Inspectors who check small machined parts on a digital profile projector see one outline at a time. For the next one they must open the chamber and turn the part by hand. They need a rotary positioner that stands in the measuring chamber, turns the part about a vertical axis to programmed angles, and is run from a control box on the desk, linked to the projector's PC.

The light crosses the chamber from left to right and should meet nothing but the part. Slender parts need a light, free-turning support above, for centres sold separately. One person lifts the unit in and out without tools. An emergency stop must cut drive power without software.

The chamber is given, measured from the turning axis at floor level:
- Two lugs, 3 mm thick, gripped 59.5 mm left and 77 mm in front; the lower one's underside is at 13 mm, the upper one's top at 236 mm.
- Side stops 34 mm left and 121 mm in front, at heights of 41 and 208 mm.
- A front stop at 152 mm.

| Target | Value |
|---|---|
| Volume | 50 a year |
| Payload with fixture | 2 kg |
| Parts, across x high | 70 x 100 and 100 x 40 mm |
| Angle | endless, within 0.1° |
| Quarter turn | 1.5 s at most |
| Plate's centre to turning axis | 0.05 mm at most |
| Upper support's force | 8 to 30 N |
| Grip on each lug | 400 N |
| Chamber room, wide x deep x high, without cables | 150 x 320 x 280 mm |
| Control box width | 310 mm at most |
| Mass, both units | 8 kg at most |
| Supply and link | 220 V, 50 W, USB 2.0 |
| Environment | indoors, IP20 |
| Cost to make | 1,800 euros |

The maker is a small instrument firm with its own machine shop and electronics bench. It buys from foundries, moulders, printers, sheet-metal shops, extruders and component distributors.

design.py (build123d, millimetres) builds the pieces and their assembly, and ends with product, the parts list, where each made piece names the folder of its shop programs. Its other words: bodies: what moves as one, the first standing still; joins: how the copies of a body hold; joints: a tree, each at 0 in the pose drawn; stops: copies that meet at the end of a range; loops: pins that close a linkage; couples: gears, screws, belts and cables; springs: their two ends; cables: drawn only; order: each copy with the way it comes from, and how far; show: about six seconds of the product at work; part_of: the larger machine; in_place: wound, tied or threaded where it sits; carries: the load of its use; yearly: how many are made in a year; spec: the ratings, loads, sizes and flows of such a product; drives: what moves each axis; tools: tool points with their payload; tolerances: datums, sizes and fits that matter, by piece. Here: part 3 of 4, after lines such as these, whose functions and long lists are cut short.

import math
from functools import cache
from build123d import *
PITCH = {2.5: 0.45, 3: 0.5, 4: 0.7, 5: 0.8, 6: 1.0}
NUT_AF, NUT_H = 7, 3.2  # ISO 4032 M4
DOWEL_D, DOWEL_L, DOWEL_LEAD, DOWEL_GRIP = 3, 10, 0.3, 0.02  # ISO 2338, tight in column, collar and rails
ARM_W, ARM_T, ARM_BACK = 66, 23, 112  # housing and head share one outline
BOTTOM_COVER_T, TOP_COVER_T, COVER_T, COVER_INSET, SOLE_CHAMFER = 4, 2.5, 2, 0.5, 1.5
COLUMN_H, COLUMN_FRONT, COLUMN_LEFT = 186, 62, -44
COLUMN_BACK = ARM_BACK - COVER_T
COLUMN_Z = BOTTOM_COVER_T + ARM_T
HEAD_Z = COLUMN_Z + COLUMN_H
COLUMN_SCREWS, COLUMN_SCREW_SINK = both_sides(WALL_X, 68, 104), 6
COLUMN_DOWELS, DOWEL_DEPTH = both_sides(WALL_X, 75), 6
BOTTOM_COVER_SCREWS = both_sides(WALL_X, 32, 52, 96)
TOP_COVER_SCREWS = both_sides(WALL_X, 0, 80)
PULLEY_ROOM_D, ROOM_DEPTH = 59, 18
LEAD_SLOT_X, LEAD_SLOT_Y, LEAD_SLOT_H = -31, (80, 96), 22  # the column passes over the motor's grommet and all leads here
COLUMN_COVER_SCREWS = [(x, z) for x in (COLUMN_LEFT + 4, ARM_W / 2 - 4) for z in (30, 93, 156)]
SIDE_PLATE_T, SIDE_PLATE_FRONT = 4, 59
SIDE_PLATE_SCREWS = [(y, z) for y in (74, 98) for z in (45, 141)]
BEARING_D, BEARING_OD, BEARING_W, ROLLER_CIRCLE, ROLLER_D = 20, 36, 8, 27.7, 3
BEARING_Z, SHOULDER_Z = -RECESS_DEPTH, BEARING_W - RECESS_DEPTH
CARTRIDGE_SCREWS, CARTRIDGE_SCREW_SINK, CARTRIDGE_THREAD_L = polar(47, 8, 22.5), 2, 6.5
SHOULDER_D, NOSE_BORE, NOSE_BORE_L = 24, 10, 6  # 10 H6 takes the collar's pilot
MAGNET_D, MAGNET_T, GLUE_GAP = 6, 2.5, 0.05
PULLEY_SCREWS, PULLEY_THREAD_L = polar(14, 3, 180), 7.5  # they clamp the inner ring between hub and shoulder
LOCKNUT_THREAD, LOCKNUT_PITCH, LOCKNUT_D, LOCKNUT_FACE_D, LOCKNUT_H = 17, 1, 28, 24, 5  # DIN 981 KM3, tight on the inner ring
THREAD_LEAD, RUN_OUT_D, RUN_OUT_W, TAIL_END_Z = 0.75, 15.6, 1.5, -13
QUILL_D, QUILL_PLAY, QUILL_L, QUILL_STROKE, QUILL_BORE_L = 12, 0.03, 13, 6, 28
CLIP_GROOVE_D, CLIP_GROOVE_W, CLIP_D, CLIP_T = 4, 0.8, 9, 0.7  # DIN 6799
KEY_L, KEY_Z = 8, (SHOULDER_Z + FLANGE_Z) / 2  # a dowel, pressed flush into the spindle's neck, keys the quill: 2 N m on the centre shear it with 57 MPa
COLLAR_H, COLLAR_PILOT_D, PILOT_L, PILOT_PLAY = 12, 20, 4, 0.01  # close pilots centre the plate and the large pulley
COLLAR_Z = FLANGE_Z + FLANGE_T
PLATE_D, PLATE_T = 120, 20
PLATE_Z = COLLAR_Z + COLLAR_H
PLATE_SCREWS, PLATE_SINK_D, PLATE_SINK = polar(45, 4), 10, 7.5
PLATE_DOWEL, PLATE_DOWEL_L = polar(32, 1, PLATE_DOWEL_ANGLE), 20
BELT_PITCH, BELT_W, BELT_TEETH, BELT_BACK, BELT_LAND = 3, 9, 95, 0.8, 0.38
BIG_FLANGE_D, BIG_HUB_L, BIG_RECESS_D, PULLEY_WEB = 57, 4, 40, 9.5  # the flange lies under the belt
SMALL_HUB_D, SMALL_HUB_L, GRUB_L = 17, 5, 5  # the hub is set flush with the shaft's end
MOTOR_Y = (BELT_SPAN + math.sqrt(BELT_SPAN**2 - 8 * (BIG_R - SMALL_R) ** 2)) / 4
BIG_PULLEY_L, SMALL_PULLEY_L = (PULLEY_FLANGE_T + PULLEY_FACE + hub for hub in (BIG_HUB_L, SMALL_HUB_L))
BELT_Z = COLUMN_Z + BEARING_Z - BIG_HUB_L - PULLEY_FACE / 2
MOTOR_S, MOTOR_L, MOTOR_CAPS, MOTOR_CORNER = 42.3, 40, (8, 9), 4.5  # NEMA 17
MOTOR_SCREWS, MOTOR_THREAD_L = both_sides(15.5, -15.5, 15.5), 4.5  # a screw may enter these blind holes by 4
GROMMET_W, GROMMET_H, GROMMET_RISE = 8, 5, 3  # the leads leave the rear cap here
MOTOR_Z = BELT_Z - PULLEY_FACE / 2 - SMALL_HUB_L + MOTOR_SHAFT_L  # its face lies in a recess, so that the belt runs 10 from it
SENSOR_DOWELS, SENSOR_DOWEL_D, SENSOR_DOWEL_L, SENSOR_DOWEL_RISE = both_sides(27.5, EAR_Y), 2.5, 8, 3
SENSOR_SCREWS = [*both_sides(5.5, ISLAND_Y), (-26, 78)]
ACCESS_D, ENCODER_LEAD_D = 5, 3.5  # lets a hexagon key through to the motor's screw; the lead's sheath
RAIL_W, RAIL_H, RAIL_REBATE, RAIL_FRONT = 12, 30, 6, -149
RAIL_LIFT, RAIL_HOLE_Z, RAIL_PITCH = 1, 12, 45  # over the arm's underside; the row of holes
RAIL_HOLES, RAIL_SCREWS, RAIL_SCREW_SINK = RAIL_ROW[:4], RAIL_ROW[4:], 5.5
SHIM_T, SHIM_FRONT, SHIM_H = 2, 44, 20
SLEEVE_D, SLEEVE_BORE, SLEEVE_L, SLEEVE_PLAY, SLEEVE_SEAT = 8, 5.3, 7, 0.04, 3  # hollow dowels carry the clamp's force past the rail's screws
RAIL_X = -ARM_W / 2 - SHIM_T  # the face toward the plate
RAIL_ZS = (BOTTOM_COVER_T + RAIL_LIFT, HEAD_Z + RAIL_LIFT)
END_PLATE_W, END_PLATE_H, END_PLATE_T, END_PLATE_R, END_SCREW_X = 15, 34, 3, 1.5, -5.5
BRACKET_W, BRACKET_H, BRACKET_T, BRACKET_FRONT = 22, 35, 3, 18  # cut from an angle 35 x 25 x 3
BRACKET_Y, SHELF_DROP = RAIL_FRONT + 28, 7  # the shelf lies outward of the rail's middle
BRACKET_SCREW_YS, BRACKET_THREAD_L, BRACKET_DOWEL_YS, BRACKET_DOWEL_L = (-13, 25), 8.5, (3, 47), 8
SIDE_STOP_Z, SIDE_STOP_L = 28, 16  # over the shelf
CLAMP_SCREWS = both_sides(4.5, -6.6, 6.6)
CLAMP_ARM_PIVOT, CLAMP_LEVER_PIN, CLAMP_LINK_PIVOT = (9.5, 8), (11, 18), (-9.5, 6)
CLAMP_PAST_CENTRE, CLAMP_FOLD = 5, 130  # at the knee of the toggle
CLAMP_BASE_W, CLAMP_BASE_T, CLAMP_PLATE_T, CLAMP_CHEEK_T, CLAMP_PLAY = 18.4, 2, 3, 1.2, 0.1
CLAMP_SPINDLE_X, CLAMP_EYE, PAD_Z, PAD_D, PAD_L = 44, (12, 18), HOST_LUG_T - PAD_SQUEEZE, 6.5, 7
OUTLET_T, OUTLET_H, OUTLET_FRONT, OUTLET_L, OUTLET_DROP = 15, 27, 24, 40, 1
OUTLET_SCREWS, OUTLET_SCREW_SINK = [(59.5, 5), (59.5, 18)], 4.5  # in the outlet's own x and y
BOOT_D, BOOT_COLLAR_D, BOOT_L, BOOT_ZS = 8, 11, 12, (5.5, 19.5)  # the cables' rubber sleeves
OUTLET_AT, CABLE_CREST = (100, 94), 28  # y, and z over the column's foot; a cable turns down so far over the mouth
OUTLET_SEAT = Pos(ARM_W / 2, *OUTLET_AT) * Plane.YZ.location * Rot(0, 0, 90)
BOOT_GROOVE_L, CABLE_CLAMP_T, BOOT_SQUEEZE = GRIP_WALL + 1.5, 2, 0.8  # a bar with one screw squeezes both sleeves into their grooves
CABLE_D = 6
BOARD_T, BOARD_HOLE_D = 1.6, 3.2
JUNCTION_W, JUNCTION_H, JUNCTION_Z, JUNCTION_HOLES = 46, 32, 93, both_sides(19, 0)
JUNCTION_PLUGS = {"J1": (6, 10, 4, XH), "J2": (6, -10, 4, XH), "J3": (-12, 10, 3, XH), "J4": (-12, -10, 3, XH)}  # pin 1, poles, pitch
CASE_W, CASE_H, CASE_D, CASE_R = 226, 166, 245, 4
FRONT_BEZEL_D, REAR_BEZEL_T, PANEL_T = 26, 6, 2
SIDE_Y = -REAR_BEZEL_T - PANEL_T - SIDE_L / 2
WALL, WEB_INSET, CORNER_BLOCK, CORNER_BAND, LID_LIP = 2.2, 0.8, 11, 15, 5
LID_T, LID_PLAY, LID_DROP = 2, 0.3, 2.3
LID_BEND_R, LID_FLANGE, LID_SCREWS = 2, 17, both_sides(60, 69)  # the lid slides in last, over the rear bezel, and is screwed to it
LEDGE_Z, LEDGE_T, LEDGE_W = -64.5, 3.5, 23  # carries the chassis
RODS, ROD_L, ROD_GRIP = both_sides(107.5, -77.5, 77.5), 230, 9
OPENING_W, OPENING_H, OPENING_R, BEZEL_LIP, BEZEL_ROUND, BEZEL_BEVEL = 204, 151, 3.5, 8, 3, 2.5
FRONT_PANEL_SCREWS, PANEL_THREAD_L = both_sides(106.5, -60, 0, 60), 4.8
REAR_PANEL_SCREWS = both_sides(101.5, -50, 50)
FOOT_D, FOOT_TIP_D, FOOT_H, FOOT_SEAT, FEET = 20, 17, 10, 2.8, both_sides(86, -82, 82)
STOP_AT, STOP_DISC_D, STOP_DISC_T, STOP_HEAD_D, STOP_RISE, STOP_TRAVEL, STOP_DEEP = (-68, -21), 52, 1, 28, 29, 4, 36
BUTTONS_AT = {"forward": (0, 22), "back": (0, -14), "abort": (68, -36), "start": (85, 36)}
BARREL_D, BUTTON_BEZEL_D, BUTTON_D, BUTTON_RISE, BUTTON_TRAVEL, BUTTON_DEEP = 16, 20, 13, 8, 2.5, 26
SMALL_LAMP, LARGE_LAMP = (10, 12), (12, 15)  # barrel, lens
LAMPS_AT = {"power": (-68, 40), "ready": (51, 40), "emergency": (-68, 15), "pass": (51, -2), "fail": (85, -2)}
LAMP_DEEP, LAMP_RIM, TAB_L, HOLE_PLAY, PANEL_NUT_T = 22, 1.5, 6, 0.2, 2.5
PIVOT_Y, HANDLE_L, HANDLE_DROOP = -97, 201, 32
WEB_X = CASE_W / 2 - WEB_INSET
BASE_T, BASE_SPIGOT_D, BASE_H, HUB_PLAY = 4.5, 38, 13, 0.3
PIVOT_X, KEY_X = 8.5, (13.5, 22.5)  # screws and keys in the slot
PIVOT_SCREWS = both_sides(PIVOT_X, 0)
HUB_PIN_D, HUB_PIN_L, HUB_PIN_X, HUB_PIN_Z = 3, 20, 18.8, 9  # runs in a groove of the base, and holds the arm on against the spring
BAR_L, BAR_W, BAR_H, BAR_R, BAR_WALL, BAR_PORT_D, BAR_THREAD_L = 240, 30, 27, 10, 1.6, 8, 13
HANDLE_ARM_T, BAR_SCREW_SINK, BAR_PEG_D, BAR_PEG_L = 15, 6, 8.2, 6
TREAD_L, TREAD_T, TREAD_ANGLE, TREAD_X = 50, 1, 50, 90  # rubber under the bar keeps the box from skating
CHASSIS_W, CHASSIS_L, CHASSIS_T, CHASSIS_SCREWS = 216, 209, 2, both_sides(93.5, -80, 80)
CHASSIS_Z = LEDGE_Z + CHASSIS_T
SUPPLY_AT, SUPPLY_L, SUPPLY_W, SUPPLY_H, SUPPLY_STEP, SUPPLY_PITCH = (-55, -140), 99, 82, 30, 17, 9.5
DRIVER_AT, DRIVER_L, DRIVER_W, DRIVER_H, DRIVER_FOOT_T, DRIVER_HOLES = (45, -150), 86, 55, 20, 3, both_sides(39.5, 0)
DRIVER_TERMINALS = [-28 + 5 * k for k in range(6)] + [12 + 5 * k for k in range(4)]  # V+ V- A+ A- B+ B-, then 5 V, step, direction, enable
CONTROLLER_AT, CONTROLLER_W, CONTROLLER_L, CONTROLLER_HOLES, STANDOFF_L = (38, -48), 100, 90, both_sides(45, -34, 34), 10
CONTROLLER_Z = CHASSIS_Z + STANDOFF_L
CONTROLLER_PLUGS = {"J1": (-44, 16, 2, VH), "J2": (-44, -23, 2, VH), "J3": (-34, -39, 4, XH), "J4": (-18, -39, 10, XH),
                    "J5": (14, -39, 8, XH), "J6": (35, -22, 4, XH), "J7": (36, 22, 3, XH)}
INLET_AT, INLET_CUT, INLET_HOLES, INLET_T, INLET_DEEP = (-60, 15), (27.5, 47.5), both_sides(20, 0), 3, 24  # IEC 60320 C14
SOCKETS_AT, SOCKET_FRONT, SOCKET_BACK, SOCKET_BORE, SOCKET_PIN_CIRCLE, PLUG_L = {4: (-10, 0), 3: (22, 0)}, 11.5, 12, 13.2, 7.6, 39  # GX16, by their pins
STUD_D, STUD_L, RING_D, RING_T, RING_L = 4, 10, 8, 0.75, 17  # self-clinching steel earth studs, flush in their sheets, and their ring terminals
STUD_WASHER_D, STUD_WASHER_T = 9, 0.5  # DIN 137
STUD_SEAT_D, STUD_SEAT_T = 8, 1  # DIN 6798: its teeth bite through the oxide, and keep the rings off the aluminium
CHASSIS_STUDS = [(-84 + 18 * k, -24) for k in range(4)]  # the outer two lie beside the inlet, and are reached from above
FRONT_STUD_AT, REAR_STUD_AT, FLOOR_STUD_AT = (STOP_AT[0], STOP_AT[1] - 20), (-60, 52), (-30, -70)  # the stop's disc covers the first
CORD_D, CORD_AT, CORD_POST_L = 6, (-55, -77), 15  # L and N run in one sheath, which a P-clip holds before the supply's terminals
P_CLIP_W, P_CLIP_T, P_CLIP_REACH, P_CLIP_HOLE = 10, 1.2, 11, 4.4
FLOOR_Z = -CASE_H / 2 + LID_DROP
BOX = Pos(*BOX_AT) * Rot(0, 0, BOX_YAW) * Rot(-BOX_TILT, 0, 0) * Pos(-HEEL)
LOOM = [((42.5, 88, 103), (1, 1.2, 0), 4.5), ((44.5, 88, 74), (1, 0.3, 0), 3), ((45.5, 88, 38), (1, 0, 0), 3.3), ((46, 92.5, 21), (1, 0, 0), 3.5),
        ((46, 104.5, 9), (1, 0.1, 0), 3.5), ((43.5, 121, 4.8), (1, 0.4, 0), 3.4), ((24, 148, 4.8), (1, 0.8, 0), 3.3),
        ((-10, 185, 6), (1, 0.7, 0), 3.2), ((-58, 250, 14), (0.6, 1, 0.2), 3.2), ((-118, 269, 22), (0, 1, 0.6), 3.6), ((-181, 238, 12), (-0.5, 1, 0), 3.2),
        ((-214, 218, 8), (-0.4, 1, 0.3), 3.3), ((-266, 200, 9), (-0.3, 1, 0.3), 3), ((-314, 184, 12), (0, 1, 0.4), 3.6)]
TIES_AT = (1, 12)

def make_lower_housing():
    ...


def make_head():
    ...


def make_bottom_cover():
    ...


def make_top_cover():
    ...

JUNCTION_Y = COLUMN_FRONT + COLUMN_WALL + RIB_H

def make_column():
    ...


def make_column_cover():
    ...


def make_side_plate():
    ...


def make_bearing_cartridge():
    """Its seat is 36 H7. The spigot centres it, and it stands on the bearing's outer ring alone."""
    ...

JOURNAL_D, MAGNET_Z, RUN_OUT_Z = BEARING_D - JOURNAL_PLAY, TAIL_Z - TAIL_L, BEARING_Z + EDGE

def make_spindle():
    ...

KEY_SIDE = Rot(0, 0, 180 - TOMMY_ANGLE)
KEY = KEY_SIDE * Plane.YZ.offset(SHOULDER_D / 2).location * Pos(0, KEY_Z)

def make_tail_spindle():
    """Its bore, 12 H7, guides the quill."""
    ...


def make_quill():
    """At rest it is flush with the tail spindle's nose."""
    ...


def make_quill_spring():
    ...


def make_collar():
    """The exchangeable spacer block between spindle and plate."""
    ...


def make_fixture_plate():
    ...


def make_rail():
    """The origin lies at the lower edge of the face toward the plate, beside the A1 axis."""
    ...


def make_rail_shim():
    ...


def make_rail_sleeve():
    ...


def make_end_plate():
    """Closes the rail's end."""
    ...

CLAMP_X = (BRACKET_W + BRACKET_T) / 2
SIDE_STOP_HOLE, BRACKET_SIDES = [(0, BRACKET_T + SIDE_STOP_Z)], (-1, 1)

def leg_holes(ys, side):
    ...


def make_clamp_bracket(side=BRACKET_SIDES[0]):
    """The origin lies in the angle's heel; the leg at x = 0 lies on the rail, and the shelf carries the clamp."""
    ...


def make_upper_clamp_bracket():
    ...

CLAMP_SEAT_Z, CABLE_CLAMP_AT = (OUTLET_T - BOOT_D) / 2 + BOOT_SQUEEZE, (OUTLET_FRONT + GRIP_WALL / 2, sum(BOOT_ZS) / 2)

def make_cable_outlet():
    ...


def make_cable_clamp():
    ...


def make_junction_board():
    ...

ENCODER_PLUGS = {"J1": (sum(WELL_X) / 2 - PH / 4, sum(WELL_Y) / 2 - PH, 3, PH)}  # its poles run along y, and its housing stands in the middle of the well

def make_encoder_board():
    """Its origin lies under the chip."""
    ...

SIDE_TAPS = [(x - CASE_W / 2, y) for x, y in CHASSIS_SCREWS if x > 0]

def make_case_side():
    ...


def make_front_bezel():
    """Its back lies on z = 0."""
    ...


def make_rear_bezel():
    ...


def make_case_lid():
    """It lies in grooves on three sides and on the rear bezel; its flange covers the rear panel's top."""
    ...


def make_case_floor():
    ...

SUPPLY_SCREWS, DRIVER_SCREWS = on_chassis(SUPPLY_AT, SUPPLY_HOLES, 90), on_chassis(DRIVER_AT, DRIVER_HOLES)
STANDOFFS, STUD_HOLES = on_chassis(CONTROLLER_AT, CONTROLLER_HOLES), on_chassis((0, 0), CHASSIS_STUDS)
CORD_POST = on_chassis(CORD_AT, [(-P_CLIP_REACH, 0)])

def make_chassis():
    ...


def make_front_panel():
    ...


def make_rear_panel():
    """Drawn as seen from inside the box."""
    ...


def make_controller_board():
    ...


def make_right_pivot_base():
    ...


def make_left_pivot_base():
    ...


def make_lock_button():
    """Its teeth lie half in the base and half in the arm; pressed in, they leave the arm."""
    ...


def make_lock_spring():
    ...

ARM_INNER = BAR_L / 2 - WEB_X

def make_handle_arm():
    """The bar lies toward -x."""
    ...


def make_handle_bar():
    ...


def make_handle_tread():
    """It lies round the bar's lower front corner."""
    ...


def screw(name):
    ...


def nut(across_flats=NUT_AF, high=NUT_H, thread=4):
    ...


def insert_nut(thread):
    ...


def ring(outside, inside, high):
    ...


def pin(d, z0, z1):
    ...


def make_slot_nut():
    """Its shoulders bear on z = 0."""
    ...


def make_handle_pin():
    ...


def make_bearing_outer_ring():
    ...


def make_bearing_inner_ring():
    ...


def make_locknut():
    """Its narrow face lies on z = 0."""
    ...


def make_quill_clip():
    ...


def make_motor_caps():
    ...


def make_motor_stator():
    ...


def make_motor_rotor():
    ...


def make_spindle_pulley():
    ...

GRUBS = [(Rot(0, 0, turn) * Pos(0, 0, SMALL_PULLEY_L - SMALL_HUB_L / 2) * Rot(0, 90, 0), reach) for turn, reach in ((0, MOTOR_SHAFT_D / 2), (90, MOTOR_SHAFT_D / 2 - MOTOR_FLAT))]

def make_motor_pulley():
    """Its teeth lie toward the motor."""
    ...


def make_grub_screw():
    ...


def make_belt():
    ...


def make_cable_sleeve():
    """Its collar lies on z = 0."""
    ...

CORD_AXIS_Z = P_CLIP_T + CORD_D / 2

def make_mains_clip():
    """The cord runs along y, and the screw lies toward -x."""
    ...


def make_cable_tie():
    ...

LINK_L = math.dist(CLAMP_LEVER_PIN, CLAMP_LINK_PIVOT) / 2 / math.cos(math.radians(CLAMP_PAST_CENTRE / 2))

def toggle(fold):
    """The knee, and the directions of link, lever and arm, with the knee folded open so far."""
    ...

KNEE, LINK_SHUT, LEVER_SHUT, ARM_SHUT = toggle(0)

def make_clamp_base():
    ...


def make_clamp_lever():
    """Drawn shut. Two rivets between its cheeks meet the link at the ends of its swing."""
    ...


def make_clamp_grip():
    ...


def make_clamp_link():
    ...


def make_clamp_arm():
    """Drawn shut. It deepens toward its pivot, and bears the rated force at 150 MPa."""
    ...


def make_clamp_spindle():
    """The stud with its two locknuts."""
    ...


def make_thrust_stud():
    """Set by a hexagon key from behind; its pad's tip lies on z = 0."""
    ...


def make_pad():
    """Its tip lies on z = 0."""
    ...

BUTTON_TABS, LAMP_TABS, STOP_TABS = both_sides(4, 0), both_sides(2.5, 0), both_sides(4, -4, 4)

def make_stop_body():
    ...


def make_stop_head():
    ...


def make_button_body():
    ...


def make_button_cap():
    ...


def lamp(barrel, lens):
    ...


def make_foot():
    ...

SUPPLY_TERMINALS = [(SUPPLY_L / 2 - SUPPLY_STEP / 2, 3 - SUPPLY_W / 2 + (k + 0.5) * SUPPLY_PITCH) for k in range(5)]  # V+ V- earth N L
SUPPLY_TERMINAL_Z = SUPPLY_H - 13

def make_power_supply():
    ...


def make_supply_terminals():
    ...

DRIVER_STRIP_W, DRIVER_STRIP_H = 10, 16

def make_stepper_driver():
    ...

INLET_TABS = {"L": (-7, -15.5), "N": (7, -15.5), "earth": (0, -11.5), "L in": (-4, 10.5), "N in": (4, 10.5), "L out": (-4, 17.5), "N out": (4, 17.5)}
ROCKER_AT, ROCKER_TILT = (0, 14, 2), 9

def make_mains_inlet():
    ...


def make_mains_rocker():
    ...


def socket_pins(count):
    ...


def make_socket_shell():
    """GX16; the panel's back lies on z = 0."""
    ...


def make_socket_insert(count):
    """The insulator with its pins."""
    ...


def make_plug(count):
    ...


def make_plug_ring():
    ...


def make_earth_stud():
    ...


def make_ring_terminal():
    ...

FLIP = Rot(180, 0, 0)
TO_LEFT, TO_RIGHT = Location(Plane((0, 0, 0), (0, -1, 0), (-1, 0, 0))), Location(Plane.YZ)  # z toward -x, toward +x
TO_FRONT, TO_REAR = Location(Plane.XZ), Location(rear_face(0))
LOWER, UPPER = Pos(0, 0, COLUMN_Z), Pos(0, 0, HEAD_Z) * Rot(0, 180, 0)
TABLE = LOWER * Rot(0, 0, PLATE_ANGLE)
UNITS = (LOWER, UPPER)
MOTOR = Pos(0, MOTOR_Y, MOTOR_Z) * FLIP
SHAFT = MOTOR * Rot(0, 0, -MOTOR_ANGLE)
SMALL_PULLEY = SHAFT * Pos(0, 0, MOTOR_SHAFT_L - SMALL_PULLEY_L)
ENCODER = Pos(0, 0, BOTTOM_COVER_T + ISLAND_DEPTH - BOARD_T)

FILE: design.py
JUNCTION = Pos(0, JUNCTION_Y, COLUMN_Z + JUNCTION_Z) * TO_REAR
OUTLET = LOWER * OUTLET_SEAT
SLEEVES = [OUTLET * Pos(OUTLET_FRONT, y, OUTLET_T / 2) * TO_LEFT for y in BOOT_ZS]  # z runs down, out of the mouth
CABLE_CLAMP = OUTLET * Pos(*CABLE_CLAMP_AT, CLAMP_SEAT_Z) * FLIP
RAILS = [Pos(RAIL_X, 0, z) for z in RAIL_ZS]
RAIL_ENDS = [rail * Pos(0, RAIL_FRONT, RAIL_H / 2) * TO_FRONT for rail in RAILS]
BRACKETS = [rail * Pos(-RAIL_W, BRACKET_Y, RAIL_H / 2) * turn * Pos(0, 0, -SHELF_DROP - BRACKET_T) for rail, turn in zip(RAILS, (Rot(0, 0, 180), Rot(0, 180, 0)))]
CLAMPS = [bracket * Pos(CLAMP_X, 0, BRACKET_T) * Rot(0, 0, turn) for bracket, turn in zip(BRACKETS, (-90, 90))]
SIDE_STOPS = [bracket * Pos(BRACKET_T - SIDE_STOP_L, *SIDE_STOP_HOLE[0]) * TO_RIGHT for bracket in BRACKETS]  # at the tip, looking back
CLAMP_FOLDS = (0, CLAMP_FOLD)


def swung(point, angle):
    return Pos(point[0], 0, point[1]) * Rot(0, -angle, 0)


TOGGLES = list(zip(CLAMPS, map(toggle, CLAMP_FOLDS)))
LINKS = [clamp * swung(CLAMP_LINK_PIVOT, link) for clamp, (_, link, _, _) in TOGGLES]
LEVERS = [clamp * swung(knee, lever) * swung(KNEE, LEVER_SHUT).inverse() for clamp, (knee, _, lever, _) in TOGGLES]
CLAMP_ARMS = [clamp * swung(CLAMP_ARM_PIVOT, arm) * swung(CLAMP_ARM_PIVOT, ARM_SHUT).inverse() for clamp, (_, _, _, arm) in TOGGLES]

BEZEL = BOX * Pos(0, FRONT_BEZEL_D - CASE_D, 0) * TO_FRONT
PANEL = BEZEL * Pos(0, 0, FRONT_BEZEL_D - BEZEL_LIP)  # on the panel's front
STOP = PANEL * Pos(*STOP_AT, STOP_DISC_T)
BUTTONS = {name: PANEL * Pos(*at) for name, at in BUTTONS_AT.items()}
LAMPS = {name: PANEL * Pos(*at) for name, at in LAMPS_AT.items()}
BEHIND_PANEL = Pos(0, 0, -PANEL_T - PANEL_NUT_T)
BACK = BOX * TO_FRONT  # on the rear panel's outside, looking in
INLET = BOX * Pos(INLET_AT[0], 0, INLET_AT[1]) * TO_REAR
SOCKETS = {count: BOX * Pos(x, -PANEL_T, z) * TO_REAR for count, (x, z) in SOCKETS_AT.items()}
FLOOR, LID = BOX * Pos(0, SIDE_Y, FLOOR_Z), BOX * Pos(0, SIDE_Y, -FLOOR_Z - LID_T)
CHASSIS = BOX * Pos(0, SIDE_Y, LEDGE_Z)
SUPPLY = BOX * Pos(*SUPPLY_AT, CHASSIS_Z) * Rot(0, 0, 90)
DRIVER = BOX * Pos(*DRIVER_AT, CHASSIS_Z)
CONTROLLER = BOX * Pos(*CONTROLLER_AT, CONTROLLER_Z)
MAINS_CLIP = BOX * Pos(*CORD_AT, CHASSIS_Z + CORD_POST_L)
EARTH_STUDS = [  # each with the leads that it takes, and the way their rings point
    *zip([BOX * Pos(*at, CHASSIS_Z) for at in CHASSIS_STUDS], ({"inlet": 275}, {"to front": 255, "to floor": 295}, {"to supply": 275}, {"to rear": 265, "to 0 V": 305})),
    (PANEL * Pos(*FRONT_STUD_AT, -PANEL_T) * FLIP, {"front": 0}), (BACK * Pos(*REAR_STUD_AT, PANEL_T), {"rear": 0}), (FLOOR * Pos(*FLOOR_STUD_AT, LID_T), {"floor": 90})]
RINGS = {name: stud * Pos(0, 0, STUD_SEAT_T + k * RING_T) * Rot(0, 0, turn) for stud, leads in EARTH_STUDS for k, (name, turn) in enumerate(leads.items())}
RING_TOPS = [stud * Pos(0, 0, STUD_SEAT_T + len(leads) * RING_T) for stud, leads in EARTH_STUDS]
HUBS = [BOX * Pos(WEB_X, PIVOT_Y, 0) * TO_RIGHT, BOX * Pos(-WEB_X, PIVOT_Y, 0) * TO_LEFT]
ARMS = [HUBS[0] * Rot(0, 0, HANDLE_DROOP), HUBS[1] * Rot(0, 0, 180 - HANDLE_DROOP)]
BAR = ARMS[0] * Pos(-HANDLE_L, 0, -WEB_X)


def spot(place, *point):
    return (place * Pos(*point)).position if point else place.position


def way(place, *direction):
    return spot(place, *direction) - place.position


def loom_frame(k):
    """At a station of the loom: z along the cables, x from one to the other."""
    middle, side, _ = LOOM[k]
    before, after = (Vector(LOOM[k - 1][0]) if k else Vector(middle) + (-3, -2, 30)), (Vector(LOOM[k + 1][0]) if k + 1 < len(LOOM) else Vector(middle) - (50, 0, 0))
    along = ((after - middle).normalized() + (Vector(middle) - before).normalized()).normalized()
    return Location(Plane(middle, Vector(side) - along * along.dot(Vector(side)), along))


if __name__ == "__main__":
    cartridge, rail, shim, sleeve, tread = make_bearing_cartridge(), make_rail(), make_rail_shim(), make_rail_sleeve(), make_handle_tread()

    inner_ring, outer_ring, bracket_dowel = make_bearing_inner_ring(), make_bearing_outer_ring(), pin(DOWEL_D, 0, BRACKET_DOWEL_L)
    clamp_base, clamp_lever, clamp_grip, clamp_link, clamp_arm = make_clamp_base(), make_clamp_lever(), make_clamp_grip(), make_clamp_link(), make_clamp_arm()
    clamp_spindle, clamp_pad, boot, tie, grub = make_clamp_spindle(), make_pad(), make_cable_sleeve(), make_cable_tie(), make_grub_screw()
    case_side, handle_arm, lock_button, lock_spring, slot_nut = make_case_side(), make_handle_arm(), make_lock_button(), make_lock_spring(), make_slot_nut()
    button_body, button_cap, foot, earth_ring, plug_ring = make_button_body(), make_button_cap(), make_foot(), make_ring_terminal(), make_plug_ring()
    end_plate, thrust_stud, stop_pad, earth_stud, handle_pin = make_end_plate(), make_thrust_stud(), make_pad(), make_earth_stud(), make_handle_pin()
    dowel, panel_nut = pin(DOWEL_D, 0, DOWEL_L), lambda thread: nut(thread + 3, PANEL_NUT_T, thread)
    assembly = Compound(children=[
        Pos(0, 0, BOTTOM_COVER_T) * make_lower_housing(),  # Lower housing-1
        make_bottom_cover(),  # Bottom cover-1
        *[Pos(*at) * FLIP * screw("Bottom cover screw") for at in BOTTOM_COVER_SCREWS],  # Bottom cover screw
        LOWER * make_column(),  # Column-1
        *[unit * Pos(*at, -DOWEL_L / 2) * dowel for unit in UNITS for at in COLUMN_DOWELS],  # Column dowel
        *[unit * Pos(*at, COLUMN_SCREW_SINK - ARM_T) * FLIP * screw("Column screw") for unit in UNITS for at in COLUMN_SCREWS],  # Column screw
        Pos(0, ARM_BACK, COLUMN_Z) * TO_FRONT * make_column_cover(),  # Column cover-1
        *[Pos(x, ARM_BACK, COLUMN_Z + z) * TO_REAR * screw("Column cover screw") for x, z in COLUMN_COVER_SCREWS],  # Column cover screw
        Pos(COLUMN_LEFT - SIDE_PLATE_T, 0, COLUMN_Z) * TO_RIGHT * make_side_plate(),  # Side plate-1
        *[Pos(COLUMN_LEFT - SIDE_PLATE_T, y, COLUMN_Z + z) * TO_LEFT * screw("Side plate screw") for y, z in SIDE_PLATE_SCREWS],  # Side plate screw
        Pos(0, 0, HEAD_Z) * make_head(),  # Head-1
        Pos(0, 0, HEAD_Z + ARM_T) * make_top_cover(),  # Top cover-1
        *[Pos(*at, HEAD_Z + ARM_T + TOP_COVER_T) * screw("Top cover screw") for at in TOP_COVER_SCREWS],  # Top cover screw
        *[unit * cartridge for unit in UNITS],  # Bearing cartridge
        *[unit * Pos(*at, ROOM_DEPTH + CARTRIDGE_SCREW_SINK - ARM_T) * FLIP * screw("Cartridge screw") for unit in UNITS for at in CARTRIDGE_SCREWS],  # Cartridge screw
        *[unit * Pos(0, 0, BEARING_Z) * outer_ring for unit in UNITS],  # Bearing outer ring
        *[unit * Pos(0, 0, BEARING_Z) * inner_ring for unit in UNITS],  # Bearing inner ring
        TABLE * make_spindle(),  # Spindle-1
        UPPER * make_tail_spindle(),  # Tail spindle-1
        UPPER * Pos(0, 0, BEARING_Z) * FLIP * make_locknut(),  # Locknut-1
        UPPER * KEY_SIDE * make_quill(),  # Quill-1
        UPPER * KEY * FLIP * pin(DOWEL_D, 0, KEY_L),  # Quill key-1
        UPPER * Pos(0, 0, COLLAR_Z - QUILL_BORE_L) * make_quill_spring(),  # Quill spring-1
        UPPER * Pos(0, 0, TAIL_END_Z - CLIP_T) * make_quill_clip(),  # Quill clip-1
        TABLE * Pos(0, 0, COLLAR_Z) * make_collar(),  # Collar-1
        TABLE * Pos(*PLATE_DOWEL[0], COLLAR_Z + (COLLAR_H - PLATE_DOWEL_L) / 2) * pin(DOWEL_D, 0, PLATE_DOWEL_L),  # Plate dowel-1
        TABLE * Pos(0, 0, PLATE_Z) * make_fixture_plate(),  # Fixture plate-1
        *[TABLE * Pos(*at, PLATE_Z + PLATE_T - PLATE_SINK) * screw("Plate screw") for at in PLATE_SCREWS],  # Plate screw
        TABLE * Pos(0, 0, MAGNET_Z) * pin(MAGNET_D, 0, MAGNET_T),  # Encoder magnet-1
        TABLE * Pos(0, 0, BEARING_Z - BIG_PULLEY_L) * make_spindle_pulley(),  # Spindle pulley-1
        *[TABLE * Pos(*at, BEARING_Z - PULLEY_WEB) * FLIP * screw("Pulley screw") for at in PULLEY_SCREWS],  # Pulley screw
        Pos(0, 0, BELT_Z - BELT_W / 2) * Rot(0, 0, 90) * make_belt(),  # Belt-1
        ENCODER * make_encoder_board(),  # Encoder board-1
        *[ENCODER * Pos(*at) * FLIP * screw("Sensor screw") for at in SENSOR_SCREWS],  # Sensor screw
        *[ENCODER * Pos(*at, BOARD_T - SENSOR_DOWEL_RISE) * pin(SENSOR_DOWEL_D, 0, SENSOR_DOWEL_L) for at in SENSOR_DOWELS],  # Sensor dowel
        MOTOR * make_motor_caps(),  # Motor caps-1
        MOTOR * make_motor_stator(),  # Motor stator-1
        SHAFT * make_motor_rotor(),  # Motor rotor-1
        *[MOTOR * Pos(*at, MOTOR_Z - BOTTOM_COVER_T - ROOM_DEPTH) * screw("Motor screw") for at in MOTOR_SCREWS],  # Motor screw
        SMALL_PULLEY * make_motor_pulley(),  # Motor pulley-1
        *[SMALL_PULLEY * place * Pos(0, 0, reach + GRUB_L) * grub for place, reach in GRUBS],  # Grub screw
        JUNCTION * make_junction_board(),  # Junction board-1
        *[JUNCTION * Pos(*at, BOARD_T) * screw("Junction screw") for at in JUNCTION_HOLES],  # Junction screw
        OUTLET * make_cable_outlet(),  # Cable outlet-1
        *[OUTLET * Pos(*at, OUTLET_T - OUTLET_SCREW_SINK) * screw("Outlet screw") for at in OUTLET_SCREWS],  # Outlet screw
        *[place * boot for place in SLEEVES],  # Cable sleeve
        CABLE_CLAMP * make_cable_clamp(),  # Cable clamp-1
        CABLE_CLAMP * Pos(0, 0, CABLE_CLAMP_T) * screw("Cable clamp screw"),  # Cable clamp screw-1
        *[loom_frame(k) * tie for k in TIES_AT],  # Cable tie
        *[place * rail for place in RAILS],  # Rail
        *[place * Pos(0, 0, RAIL_HOLE_Z) * TO_RIGHT * shim for place in RAILS],  # Rail shim
        *[place * Pos((SHIM_T - SLEEVE_L) / 2, y, RAIL_HOLE_Z) * TO_RIGHT * sleeve for place in RAILS for y in RAIL_SCREWS],  # Rail sleeve
        *[place * Pos(RAIL_SCREW_SINK - RAIL_W, y, RAIL_HOLE_Z) * TO_LEFT * screw("Rail screw") for place in RAILS for y in RAIL_SCREWS],  # Rail screw
        *[place * end_plate for place in RAIL_ENDS],  # End plate
        *[place * Pos(END_SCREW_X, 0, END_PLATE_T) * screw("End screw") for place in RAIL_ENDS],  # End screw
        BRACKETS[0] * make_clamp_bracket(),  # Clamp bracket-1
        BRACKETS[1] * make_upper_clamp_bracket(),  # Upper clamp bracket-1
        *[place * Pos(BRACKET_T, *at) * TO_LEFT * bracket_dowel for place, side in zip(BRACKETS, BRACKET_SIDES) for at in leg_holes(BRACKET_DOWEL_YS, side)],  # Bracket dowel
        *[place * Pos(BRACKET_T, *at) * TO_RIGHT * screw("Bracket screw") for place, side in zip(BRACKETS, BRACKET_SIDES) for at in leg_holes(BRACKET_SCREW_YS, side)],  # Bracket screw
        *[place * thrust_stud for place in SIDE_STOPS],  # Side stop stud
        *[place * stop_pad for place in SIDE_STOPS],  # Side stop pad
        *[place * Pos(0, 0, SIDE_STOP_L - BRACKET_T - NUT_H) * nut() for place in SIDE_STOPS],  # Side stop nut
        *[place * Pos(*at, CLAMP_BASE_T) * screw("Clamp screw") for place in CLAMPS for at in CLAMP_SCREWS],  # Clamp screw
        *[place * clamp_base for place in CLAMPS],  # Clamp base
        *[place * clamp_lever for place in LEVERS],  # Clamp lever
        *[place * clamp_grip for place in LEVERS],  # Clamp grip
        *[place * clamp_link for place in LINKS],  # Clamp link
        *[place * clamp_arm for place in CLAMP_ARMS],  # Clamp arm
        *[place * Pos(CLAMP_SPINDLE_X, 0, 0) * clamp_spindle for place in CLAMP_ARMS],  # Clamp spindle
        *[place * Pos(CLAMP_SPINDLE_X, 0, PAD_Z) * clamp_pad for place in CLAMP_ARMS],  # Clamp pad

        BEZEL * make_front_bezel(),  # Front bezel-1
        PANEL * Pos(0, 0, -PANEL_T) * make_front_panel(),  # Front panel-1
        *[PANEL * Pos(*at, -PANEL_T) * FLIP * screw("Front panel screw") for at in FRONT_PANEL_SCREWS],  # Front panel screw
        PANEL * Pos(*STOP_AT) * ring(STOP_DISC_D, BARREL_D + HOLE_PLAY, STOP_DISC_T),  # Stop disc-1
        STOP * make_stop_body(),  # Stop body-1
        STOP * make_stop_head(),  # Stop head-1
        *[place * button_body for place in BUTTONS.values()],  # Button body
        *[BUTTONS[name] * button_cap for name in ("forward", "back", "abort")],  # Black button cap
        BUTTONS["start"] * button_cap,  # Green button cap-1
        *[PANEL * Pos(*at) * BEHIND_PANEL * panel_nut(BARREL_D) for at in (STOP_AT, *BUTTONS_AT.values())],  # Switch nut
        *[LAMPS[name] * lamp(*SMALL_LAMP) for name in ("power", "ready")],  # Small green lamp
        LAMPS["emergency"] * lamp(*SMALL_LAMP),  # Small red lamp-1
        LAMPS["pass"] * lamp(*LARGE_LAMP),  # Large green lamp-1
        LAMPS["fail"] * lamp(*LARGE_LAMP),  # Large red lamp-1
        *[LAMPS[name] * BEHIND_PANEL * panel_nut(SMALL_LAMP[0]) for name in ("power", "ready", "emergency")],  # Small lamp nut
        *[LAMPS[name] * BEHIND_PANEL * panel_nut(LARGE_LAMP[0]) for name in ("pass", "fail")],  # Large lamp nut
        *[BEZEL * Pos(*at, ROD_GRIP) * pin(4, -ROD_L, 0) for at in RODS],  # Tie rod
        *[BOX * Pos(0, SIDE_Y, 0) * Rot(0, 0, turn) * Pos(CASE_W / 2, 0, 0) * case_side for turn in (0, 180)],  # Case side
        LID * make_case_lid(),  # Case lid-1
        *[BACK * Pos(*at, -LID_T) * FLIP * screw("Lid screw") for at in LID_SCREWS],  # Lid screw
        FLOOR * make_case_floor(),  # Case floor-1
        *[FLOOR * Pos(*at) * foot for at in FEET],  # Foot
        *[FLOOR * Pos(*at, -FOOT_SEAT) * FLIP * screw("Foot screw") for at in FEET],  # Foot screw
        *[FLOOR * Pos(*at, LID_T) * insert_nut(4) for at in FEET],  # Foot nut
        BACK * Pos(0, 0, PANEL_T) * make_rear_bezel(),  # Rear bezel-1
        *[BACK * Pos(*at, PANEL_T - NUT_H) * nut() for at in RODS],  # Rod nut
        BACK * make_rear_panel(),  # Rear panel-1
        *[BACK * Pos(*at) * FLIP * screw("Rear panel screw") for at in REAR_PANEL_SCREWS],  # Rear panel screw
        INLET * make_mains_inlet(),  # Mains inlet-1
        INLET * Pos(*ROCKER_AT) * Rot(0, -ROCKER_TILT, 0) * make_mains_rocker(),  # Mains rocker-1
        *[INLET * Pos(*at, INLET_T) * screw("Inlet screw") for at in INLET_HOLES],  # Inlet screw
        *[INLET * Pos(*at, -PANEL_T) * FLIP * Rot(0, 0, 30) * insert_nut(3) for at in INLET_HOLES],  # Inlet nut
        SOCKETS[4] * make_socket_shell(),  # Motor socket-1
        SOCKETS[4] * make_socket_insert(4),  # Motor socket insert-1
        SOCKETS[3] * make_socket_shell(),  # Sensor socket-1
        SOCKETS[3] * make_socket_insert(3),  # Sensor socket insert-1
        *[place * Pos(0, 0, PANEL_T) * panel_nut(BARREL_D) for place in SOCKETS.values()],  # Socket nut
        SOCKETS[4] * make_plug(4),  # Motor plug-1
        SOCKETS[4] * plug_ring,  # Motor plug ring-1
        SOCKETS[3] * make_plug(3),  # Sensor plug-1
        SOCKETS[3] * plug_ring,  # Sensor plug ring-1
        CHASSIS * make_chassis(),  # Chassis-1
        *[CHASSIS * Pos(*at, CHASSIS_T) * screw("Chassis screw") for at in CHASSIS_SCREWS],  # Chassis screw
        *[place * Pos(0, 0, -PANEL_T) * earth_stud for place, _ in EARTH_STUDS],  # Earth stud
        *[place * ring(STUD_SEAT_D, 4.3, STUD_SEAT_T) for place, _ in EARTH_STUDS],  # Earth seat washer
        *[place * earth_ring for place in RINGS.values()],  # Ring terminal
        *[place * ring(STUD_WASHER_D, 4.3, STUD_WASHER_T) for place in RING_TOPS],  # Earth washer
        *[place * Pos(0, 0, STUD_WASHER_T) * nut() for place in RING_TOPS],  # Earth nut
        SUPPLY * make_power_supply(),  # Power supply-1
        SUPPLY * make_supply_terminals(),  # Supply terminals-1
        *[CHASSIS * Pos(*at) * FLIP * screw("Supply screw") for at in SUPPLY_SCREWS],  # Supply screw
        CHASSIS * Pos(*CORD_POST[0], CHASSIS_T) * nut(NUT_AF, CORD_POST_L, 4),  # Mains clip post-1
        MAINS_CLIP * make_mains_clip(),  # Mains clip-1
        *[place * screw("Mains clip screw") for place in (CHASSIS * Pos(*CORD_POST[0]) * FLIP, MAINS_CLIP * Pos(-P_CLIP_REACH, 0, 2 * P_CLIP_T))],  # Mains clip screw
        DRIVER * make_stepper_driver(),  # Stepper driver-1
        *[DRIVER * Pos(*at, DRIVER_FOOT_T) * screw("Driver screw") for at in DRIVER_HOLES],  # Driver screw
        *[DRIVER * Pos(*at, -CHASSIS_T) * FLIP * insert_nut(3) for at in DRIVER_HOLES],  # Driver nut
        *[CHASSIS * Pos(*at, CHASSIS_T) * nut(5.5, STANDOFF_L, 3) for at in STANDOFFS],  # Standoff
        *[CHASSIS * Pos(*at) * FLIP * screw("Standoff screw") for at in STANDOFFS],  # Standoff screw
        CONTROLLER * make_controller_board(),  # Controller board-1
        *[CONTROLLER * Pos(*at, BOARD_T) * screw("Board screw") for at in CONTROLLER_HOLES],  # Board screw
        *[hub * Rot(0, 0, turn) * Pos(PIVOT_X, 0, -WALL) * slot_nut for hub in HUBS for turn in (180, 0)],  # Slot nut
        HUBS[0] * make_right_pivot_base(),  # Right pivot base-1
        HUBS[1] * make_left_pivot_base(),  # Left pivot base-1
        *[hub * Pos(*at, BASE_T) * screw("Pivot screw") for hub in HUBS for at in PIVOT_SCREWS],  # Pivot screw
        *[hub * Pos(0, 0, BASE_T) * lock_spring for hub in HUBS],  # Lock spring
        *[place * lock_button for place in ARMS],  # Lock button
        *[place * handle_arm for place in ARMS],  # Handle arm
        *[place * Pos(HUB_PIN_X, 0, HUB_PIN_Z) * TO_FRONT * handle_pin for place in ARMS],  # Handle pin
        BAR * make_handle_bar(),  # Handle bar-1
        *[BAR * Pos(BAR_R - BAR_W / 2, BAR_R - BAR_H / 2, z) * tread for z in (-TREAD_X, TREAD_X)],  # Handle tread
        *[place * Pos(-HANDLE_L, 0, ARM_INNER + HANDLE_ARM_T - BAR_SCREW_SINK) * screw("Bar screw") for place in ARMS],  # Bar screw
    ])


# ======== Wiring

def wire(d, colour, *corners):
    """Straight runs between the corners, with bends of three and a half diameters."""
    corners = [Vector(p) for p in corners]
    legs = [(b - a).normalized() for a, b in zip(corners, corners[1:])]
    through = [(corners[0], legs[0])]
    for corner, before, after in zip(corners[1:], legs, legs[1:]):
        half = math.radians(before.get_angle(after)) / 2
        if half > 0.02:
            radius = 3.5 * d
            reach = radius * math.tan(half)
            crown = corner + (after - before).normalized() * (radius / math.cos(half) - radius)
            through += [(corner - before * reach, before), (crown, (before + after).normalized()), (corner + after * reach, after)]
    through.append((corners[-1], legs[-1]))
    return {"d": d, "finish": f"{colour} plastic", "through": [["frame", list(p), list(t)] for p, t in through]}


def pole(board, plugs, plug, k, high=0):
    """Pole k of a plug on a board, or a point above it."""
    x, y, _, pitch = plugs[plug]
    return spot(board, x + k * pitch, y, BOARD_T + high)


def to_controller(plug, k, high):
    return [pole(CONTROLLER, CONTROLLER_PLUGS, plug, k, z) for z in (high, 0)]


def to_junction(plug, k, high):
    return [pole(JUNCTION, JUNCTION_PLUGS, plug, k, z) for z in (high, 0)]


def to_driver(k, high):
    return [spot(DRIVER, DRIVER_TERMINALS[k], (DRIVER_W + DRIVER_STRIP_W) / 2, DRIVER_STRIP_H + z) for z in (high, 0)]


def to_supply(k, out, aside=0):
    x, y = SUPPLY_TERMINALS[k]
    return [spot(SUPPLY, x + reach, y + aside, SUPPLY_TERMINAL_Z + 1.3) for reach in (out, 3.3)]


def from_tab(part, tab, deep, out):
    return [spot(part, *tab, -deep - z) for z in (0, out)]


def from_ring(name):
    return [spot(RINGS[name], RING_L + x, 0, 2.15) for x in (0, 9)]


def module_cable(k):
    """From the junction board up the column, out through its sleeve and along the loom to its plug. 0 is the motor's, 1 the encoder's."""
    side, sleeve, plug = 2 * k - 1, SLEEVES[1 - k], SOCKETS[4 - k]
    x, y = JACKET_ENDS[k][:2]
    crest = spot(sleeve, 0, 0, -CABLE_CREST)
    inside = wire(CABLE_D, "black", JACKET_ENDS[k], (x, y, crest.Z), crest, spot(sleeve, 0, 0, BOOT_L))
    outside = [(spot(loom_frame(n), side * LOOM[n][2], 0, 0), way(loom_frame(n), 0, 0, 1)) for n in range(len(LOOM))]
    outside += [(spot(plug, -26 + 4 * k, -42 - 4 * k, PLUG_L + 38 + 4 * k), way(plug, 1, 0.9, 0)), (spot(plug, 0, 0, PLUG_L), way(plug, 0, 0, -1)), (spot(plug, 0, 0, PLUG_L - 12), way(plug, 0, 0, -1))]
    return {**inside, "finish": "black rubber", "through": inside["through"] + [["frame", list(Vector(p)), list(Vector(t).normalized())] for p, t in outside]}


JACKET_ENDS = [(-9, 90, COLUMN_Z + JUNCTION_Z + 30), (-3, 98, COLUMN_Z + JUNCTION_Z + 30)]
PHASES, SENSOR_CORES = ("black", "green", "red", "blue"), ("brown", "black", "blue")
MOTOR_LEAD_Z = MOTOR_Z + MOTOR_L - MOTOR_CAPS[1] / 2


def encoder_pole(k, high=0):
    x, y, _, pitch = ENCODER_PLUGS["J1"]
    return spot(ENCODER, x, y + k * pitch, BOARD_T + high)


def encoder_lead():
    """The sheath: straight up out of the well, past the motor's leads, and over the motor in a loop that lets the board come down to be unplugged."""
    start, x, loop_z = encoder_pole(1, 14), pole(JUNCTION, JUNCTION_PLUGS, "J4", 1).X, MOTOR_Z + MOTOR_L + 12
    front, back = LEAD_SLOT_Y[0] + 2.5, COLUMN_BACK - 7
    return [Vector(corner) for corner in (start, (start.X, start.Y, COLUMN_Z + 10), (start.X, front, MOTOR_LEAD_Z - 6), (start.X, front, loop_z),
                                          (x, JUNCTION_Y + 3, loop_z), (x, back, loop_z), (x, back, loop_z + 16))]


ENCODER_LEAD = encoder_lead()


PANEL_TABS = [(LAMPS[name], tab, LAMP_DEEP, "J4", 2 * n + k) for n, name in enumerate(("power", "emergency", "ready", "pass", "fail")) for k, tab in enumerate(LAMP_TABS)]
PANEL_TABS += [(place, tab, BUTTON_DEEP, "J5", 2 * n + k) for n, place in enumerate(BUTTONS.values()) for k, tab in enumerate(BUTTON_TABS)]
PANEL_TABS += [(STOP, tab, STOP_DEEP, "J3", k) for k, tab in enumerate(STOP_TABS)]
INLET_TAB = INLET_DEEP + 8
EARTH_WAYS = {"front": [(-78, -66, -27), (-78, -130, -27), (-32, -210, -27)], "rear": [(-33, -58, -30), (-24, -24, 40)], "floor": [(-48, -62, -75)]}
in_box = lambda *point: spot(BOX, *point)
CORD = [(CORD_AT[0], -50, 16), (CORD_AT[0], -50, CHASSIS_Z + CORD_POST_L + CORD_AXIS_Z), (CORD_AT[0], CORD_AT[1] - 7, CHASSIS_Z + CORD_POST_L + CORD_AXIS_Z)]
in_cord = lambda end, aside: in_box(*(Vector(CORD[end]) + (aside, 0, 0)))

# Rails. Mains, 220 V 0.3 A: C14 inlet, its fuse (T1.6A) and two-pole switch, through a sheathed and clipped cord to L and N of the supply.
# Earth: inlet to a chassis stud of its own; from three more to supply, its 0 V, both panels and floor. Sides, bezels and lid are screwed to chassis and panels on bare metal.
# 24 V 2.2 A: supply to J1 of the controller and its 2 A fuse. Switched 24 V: the stop button's first contact (J3), relay K1 and the soft start Q7 to J2, to the driver.
# 5 V 0.5 A: converter U2, for the processor, the encoder and the driver's inputs.
# Motor, 1.7 A a phase: driver (2.2 A peak), GX16-4, motor cable, J1 and J2 of the junction board. Step, direction and enable: J6.
# Encoder, 5 V 15 mA, the plate's angle as a pulse width: J7, GX16-3, sensor cable, J3 and J4 of the junction board, a sheathed lead to J1 of the encoder board. It gives home, and each view waits until it agrees with the step count.
# Stop button: J3. Its first contact itself breaks the driver's supply and drops K1, which holds itself and is pulled in only by the start button;
# the second tells the processor, which also reads the switched rail back. Lamps: J4, from Q2 to Q6. Buttons: J5.
cables = [
    module_cable(0), module_cable(1),

    *[wire(1.2, colour, Vector(JACKET_ENDS[0]) + (1.3 * (1.5 - k), 0, 0), Vector(JACKET_ENDS[0]) + (1.3 * (1.5 - k), 0, -10), *to_junction("J1", k, 20)) for k, colour in enumerate(PHASES)],
    *[wire(1, colour, Vector(JACKET_ENDS[1]) + (1.2 * (1 - k), 0, 0), Vector(JACKET_ENDS[1]) + (1.2 * (1 - k), 0, -10), *to_junction("J3", k, 18)) for k, colour in enumerate(SENSOR_CORES)],
    *[wire(1.2, colour, *[(x, MOTOR_Y + 1.3 * (k - 1.5), z) for x, z in ((-MOTOR_S / 2 - GROMMET_RISE, MOTOR_LEAD_Z), (-31, MOTOR_LEAD_Z), (-31, MOTOR_LEAD_Z + 16))], *to_junction("J2", k, 20)) for k, colour in enumerate(PHASES)],
    *[wire(1, colour, encoder_pole(k), encoder_pole(k, 8), *[ENCODER_LEAD[0] + (0, k - 1, z) for z in (-2, 0)]) for k, colour in enumerate(SENSOR_CORES)],
    wire(ENCODER_LEAD_D, "grey", *ENCODER_LEAD),
    *[wire(1, colour, *[ENCODER_LEAD[-1] + (1 - k, 0, z) for z in (0, 5)], *to_junction("J4", k, 26)) for k, colour in enumerate(SENSOR_CORES)],
    *[wire(1.2, "black" if k % 2 else "red", *from_tab(part, tab, deep + TAB_L, 10), in_box(8 + 1.3 * (n % 6), -165, -8 + 1.3 * (n // 6)), in_box(8 + 1.3 * (n % 6), -125, -8 + 1.3 * (n // 6)), *to_controller(plug, k, 30))
      for n, (part, tab, deep, plug, k) in enumerate(PANEL_TABS)],
    *[wire(2, colour, *from_tab(INLET, INLET_TABS[name], INLET_TAB, 9), *from_tab(INLET, INLET_TABS[name + " in"], INLET_TAB, 9)[::-1]) for name, colour in (("L", "brown"), ("N", "blue"))],
    wire(CORD_D, "black", *[in_box(*corner) for corner in CORD]),
    *[wire(2, colour, *from_tab(INLET, INLET_TABS[name + " out"], INLET_TAB, 18), in_cord(0, aside)) for name, colour, aside in (("L", "brown", 1), ("N", "blue", -1))],
    *[wire(2, colour, in_cord(-1, aside), *to_supply(k, 8)) for colour, k, aside in (("brown", 4, -1), ("blue", 3, 1))],
    wire(2, "green", *from_tab(INLET, INLET_TABS["earth"], INLET_TAB, 13), *from_ring("inlet")[::-1]),
    wire(2, "green", *from_ring("to supply"), *to_supply(2, 18)),
    wire(2, "green", *from_ring("to 0 V"), in_box(-24, -64, -48), *to_supply(1, 18, 2)),
    *[wire(2, "green", *from_ring("to " + name), *[in_box(*corner) for corner in corners], *from_ring(name)[::-1]) for name, corners in EARTH_WAYS.items()],
    *[wire(1.8, colour, *to_supply(k, 22)[::-1], spot(SUPPLY, SUPPLY_L / 2 + 20, SUPPLY_TERMINALS[k][1] - 3, 42 + 2 * k), *to_controller("J1", k, 30 + 2 * k)) for k, colour in enumerate(("red", "black"))],
    *[wire(1.8, colour, *to_controller("J2", k, 24)[::-1], *to_driver(k, 18)) for k, colour in enumerate(("red", "black"))],
    *[wire(1.2, colour, *to_controller("J6", k, 22)[::-1], *to_driver(6 + k, 16)) for k, colour in enumerate(("red", "yellow", "white", "grey"))],
    *[wire(1.4, colour, *from_tab(SOCKETS[4], at, SOCKET_BACK, 30), *to_driver(2 + k, 32)) for k, (colour, at) in enumerate(zip(PHASES, socket_pins(4)))],
    *[wire(1.2, colour, *from_tab(SOCKETS[3], at, SOCKET_BACK, 12), *to_controller("J7", k, 30)) for k, (colour, at) in enumerate(zip(SENSOR_CORES, socket_pins(3)))],
]


# ======== The product

def copies(name, first, last=None):
    return [f"{name}-{k}" for k in range(first, (last or first) + 1)]


def thread(male, d, start, end, pitch=None):
    return {"male": male, "d": d, "pitch": pitch or PITCH[d], "from": list(start), "to": list(end)}


def threads(points, d, z0, z1, male=False, pitch=None):
    return [thread(male, d, (x, y, z0), (x, y, z1), pitch) for x, y in points]


def made(name, material, finish, **more):
    return {name: {"folder": name.lower().replace(" ", "_"), "material": material, "finish": finish, **more}}


def bought(name, material, finish, grams, **more):
    return {"bought": name, "material": material, "finish": finish, "grams": grams, **more}


def put(names, direction=(0, 0, 1), travel=30, frame=Location()):
    return {"put": [names] if isinstance(names, str) else names, "from": list(way(frame, *direction)), "travel": travel}


def group(name, first, *steps):
    return {"group": name, "steps": [{"put": [first] if isinstance(first, str) else first}, *steps]}


def hinge(name, on, moves, place, axis=(0, 0, 1), **more):
    return {"name": name, "type": "hinge", "on": on, "moves": moves, "at": list(spot(place)), "axis": list(way(place, *axis)), **more}


def push(name, place, travel, **more):
    return {"name": name, "type": "slide", "on": "frame", "moves": name, "at": list(spot(place)), "axis": list(way(place, 0, 0, -1)), "range": [0, travel], **more}


def spindle_unit(name, n, spindle, *more):
    unit = UNITS[n - 1]
    return group(name, f"Bearing cartridge-{n}", put([f"Bearing outer ring-{n}", f"Bearing inner ring-{n}"], BELOW, 30, unit), put(spindle, ABOVE, 40, unit), *more)


def earth_steps(n):
    stud, leads = EARTH_STUDS[n - 1]
    rings = [f"Ring terminal-{list(RINGS).index(name) + 1}" for name in leads]
    return [put(name, ABOVE, 10, stud) for name in (f"Earth seat washer-{n}", *rings, f"Earth washer-{n}", f"Earth nut-{n}")]


def rail_steps(n):
    clamp = [f"Clamp {part}-{n}" for part in ("base", "lever", "grip", "link", "arm", "spindle", "pad")]
    return [group(f"side stop {n}", [f"Side stop stud-{n}", f"Side stop pad-{n}"], put(f"Side stop nut-{n}", LEFT, 15)),
            group(f"rail {n}", f"Rail-{n}", put(f"End plate-{n}", FRONT), put(f"End screw-{n}", FRONT),
                  put(copies("Bracket dowel", 2 * n - 1, 2 * n), LEFT), put(CLAMP_BRACKETS[n - 1], LEFT), put(copies("Bracket screw", 2 * n - 1, 2 * n), LEFT), put(f"@side stop {n}", RIGHT),
                  put(clamp, LEFT), put(copies("Clamp screw", 4 * n - 3, 4 * n), ABOVE, 20, CLAMPS[n - 1])),
            put(copies("Rail sleeve", 2 * n - 1, 2 * n), LEFT), put(f"Rail shim-{n}", LEFT), put(f"@rail {n}", LEFT), put(copies("Rail screw", 2 * n - 1, 2 * n), LEFT)]


def hub_steps(n):
    outward = lambda names: put(names, ABOVE, 30, HUBS[n - 1])
    return [outward(PIVOT_BASES[n - 1]), outward(copies("Pivot screw", 2 * n - 1, 2 * n)), outward(f"Lock spring-{n}"), outward(f"Lock button-{n}"),
            outward(f"Handle arm-{n}"), put(f"Handle pin-{n}", REAR, 30, ARMS[n - 1])]


def clamp_joints(n):
    name, fold = CLAMP_NAMES[n], CLAMP_FOLDS[n]
    return [hinge(f"{name} link", "frame", f"{name} link", LINKS[n], REAR),
            hinge(name, f"{name} link", f"{name} lever", LINKS[n] * Pos(LINK_L, 0, 0), REAR, range=[-fold, CLAMP_FOLD - fold], holds_by=[f"Clamp lever-{n + 1}", f"Clamp link-{n + 1}"]),
            hinge(f"{name} arm", "frame", f"{name} arm", CLAMPS[n] * swung(CLAMP_ARM_PIVOT, 0), REAR)]


ABOVE, BELOW, LEFT, RIGHT, FRONT, REAR = (0, 0, 1), (0, 0, -1), (-1, 0, 0), (1, 0, 0), (0, -1, 0), (0, 1, 0)
AXIS = [(0, 0)]
CLAMP_NAMES, CLAMP_BRACKETS = ("lower clamp", "upper clamp"), ("Clamp bracket-1", "Upper clamp bracket-1")
PIVOT_BASES, BUTTON_CAPS = ("Right pivot base-1", "Left pivot base-1"), copies("Black button cap", 1, 3) + ["Green button cap-1"]
ALLOY, SHEET, PROFILE, HANDLE_PLASTIC = "aluminium 6061-T6", "aluminium 5052-H32", "aluminium 6063-T6", "PA6-GF30"
SIDE_STOP_THREAD = [thread(False, 4, (0, *SIDE_STOP_HOLE[0]), (BRACKET_T, *SIDE_STOP_HOLE[0]))]
ANODISED, CASE_PAINT, HANDLE_PAINT = "anodised aluminium", "#3a3e43 paint", "#303438 plastic"
BLACK_SCREWS = ("End screw", "Plate screw", "Outlet screw", "Bar screw", "Rear panel screw", "Lid screw", "Inlet screw")
STEPPER = "two-phase hybrid stepper motor NEMA 17, 40 long, 1.8 degrees, 1.7 A, 0.42 N m, D shaft 5 x 20"
BEARING = "crossed roller bearing 20 x 36 x 8, split outer ring, 3.1 kN"
JOURNAL_BAND = {"at": [JOURNAL_D / 2, 0, BEARING_Z + BEARING_W / 2], "d": JOURNAL_D, "size": [-0.01, 0.003]}  # 20 g6
SPINDLE_DATUMS = [[(BEARING_D + SHOULDER_D) / 4, 0, SHOULDER_Z], JOURNAL_BAND["at"]]  # shoulder and journal
CASE, HANDLE = "for a desktop instrument case 226 x 166 x 245", "for the tilt handle of a desktop instrument case, 275 wide"
CLAMP_FORCE = 400
TOGGLE = f"miniature horizontal hold-down toggle clamp, M4 spindle with rubber pad, {CLAMP_FORCE} N"
THRUST_SCREW = "rubber-tipped thrust stud M4 x 16"
STOP_BUTTON = "emergency stop button 16 mm, 28 mm head, twist release, 2 NC, 3 A"
PUSH_BUTTON = "panel push button 16 mm, momentary, domed, 3 A"
POWER_SUPPLY = "switch-mode power supply in a perforated case, mains to 24 V 2.2 A, 50 W, with guarded terminals"
MAINS_INLET = "IEC appliance inlet with switch and fuse, C14, 10 A, screwed"
PLUGS = {count: f"round cable plug GX16 with screw ring, {count} contacts, for 6 mm cable, 5 A" for count in SOCKETS_AT}
lamp_entry = lambda size, colour, finish: bought(f"panel indicator lamp {size[0]} mm, LED, 24 V DC 15 mA, {colour}", "PC", finish, size[0] / 3, threads=threads(AXIS, size[0], 0, -15, True, 1))
nut_entry = lambda d: bought(f"panel nut M{d}x1", "brass", "nickel", d / 6, threads=threads(AXIS, d, 0, PANEL_NUT_T, pitch=1))
PANEL_SOCKETS = {count: f"panel socket for a GX16 plug, {count} solder pins in a phenolic insert, 5 A" for count in SOCKETS_AT}
socket_entry = lambda count: bought(PANEL_SOCKETS[count], "zinc", "nickel", 10, threads=threads(AXIS, BARREL_D, 0, SOCKET_FRONT, True, 1))
ring_entry = lambda count: bought(PLUGS[count], "zinc", "nickel", 6, threads=threads(AXIS, BARREL_D, 5, SOCKET_FRONT + 1, pitch=1))

product = {
    "name": "Rotary part positioner with control box",
    "yearly": 50,
    "part_of": "digital profile projector",
    "pieces": {
        **made("Lower housing", ALLOY, ANODISED), **made("Column", ALLOY, ANODISED), **made("Head", ALLOY, ANODISED),
        **made("Bottom cover", SHEET, ANODISED), **made("Top cover", SHEET, ANODISED), **made("Column cover", SHEET, ANODISED), **made("Side plate", SHEET, ANODISED),
        **made("Bearing cartridge", ALLOY, ANODISED), **made("Rail sleeve", "stainless steel 303", "stainless steel"),
        **made("Spindle", "stainless steel 303", "stainless steel"), **made("Quill", "brass C360", "brass"), **made("Quill spring", "spring steel", "steel"),
        **made("Tail spindle", "stainless steel 303", "stainless steel", threads=threads(AXIS, LOCKNUT_THREAD, TAIL_END_Z, RUN_OUT_Z - RUN_OUT_W, True, LOCKNUT_PITCH)),
        **made("Collar", ALLOY, ANODISED), **made("Fixture plate", ALLOY, ANODISED), **made("Rail", ALLOY, ANODISED), **made("Rail shim", SHEET, ANODISED),
        **made("End plate", SHEET, ANODISED), **made("Clamp bracket", ALLOY, ANODISED, threads=SIDE_STOP_THREAD), **made("Upper clamp bracket", ALLOY, ANODISED, threads=SIDE_STOP_THREAD),
        **made("Cable outlet", ALLOY, ANODISED), **made("Cable clamp", "stainless steel 304", "stainless steel"),
        **made("Junction board", "FR4", "green plastic"), **made("Encoder board", "FR4", "green plastic"),
        **made("Case lid", SHEET, CASE_PAINT), **made("Case floor", SHEET, CASE_PAINT), **made("Chassis", SHEET, "aluminium"),
        **made("Front panel", SHEET, "#c9cbd0 paint"), **made("Rear panel", SHEET, CASE_PAINT), **made("Controller board", "FR4", "green plastic"),
        "Case side": bought(f"side profile with slot and chassis ledge {CASE}", PROFILE, CASE_PAINT, 385, threads=threads(SIDE_TAPS, 3, LEDGE_Z, LEDGE_Z - LEDGE_T)),
        "Front bezel": bought(f"die-cast front frame {CASE}", "aluminium A380", CASE_PAINT, 310,
                              threads=threads(RODS, 4, 0, ROD_GRIP + 1.5) + threads(FRONT_PANEL_SCREWS, 3, FRONT_BEZEL_D - BEZEL_LIP, FRONT_BEZEL_D - BEZEL_LIP + PANEL_THREAD_L)),
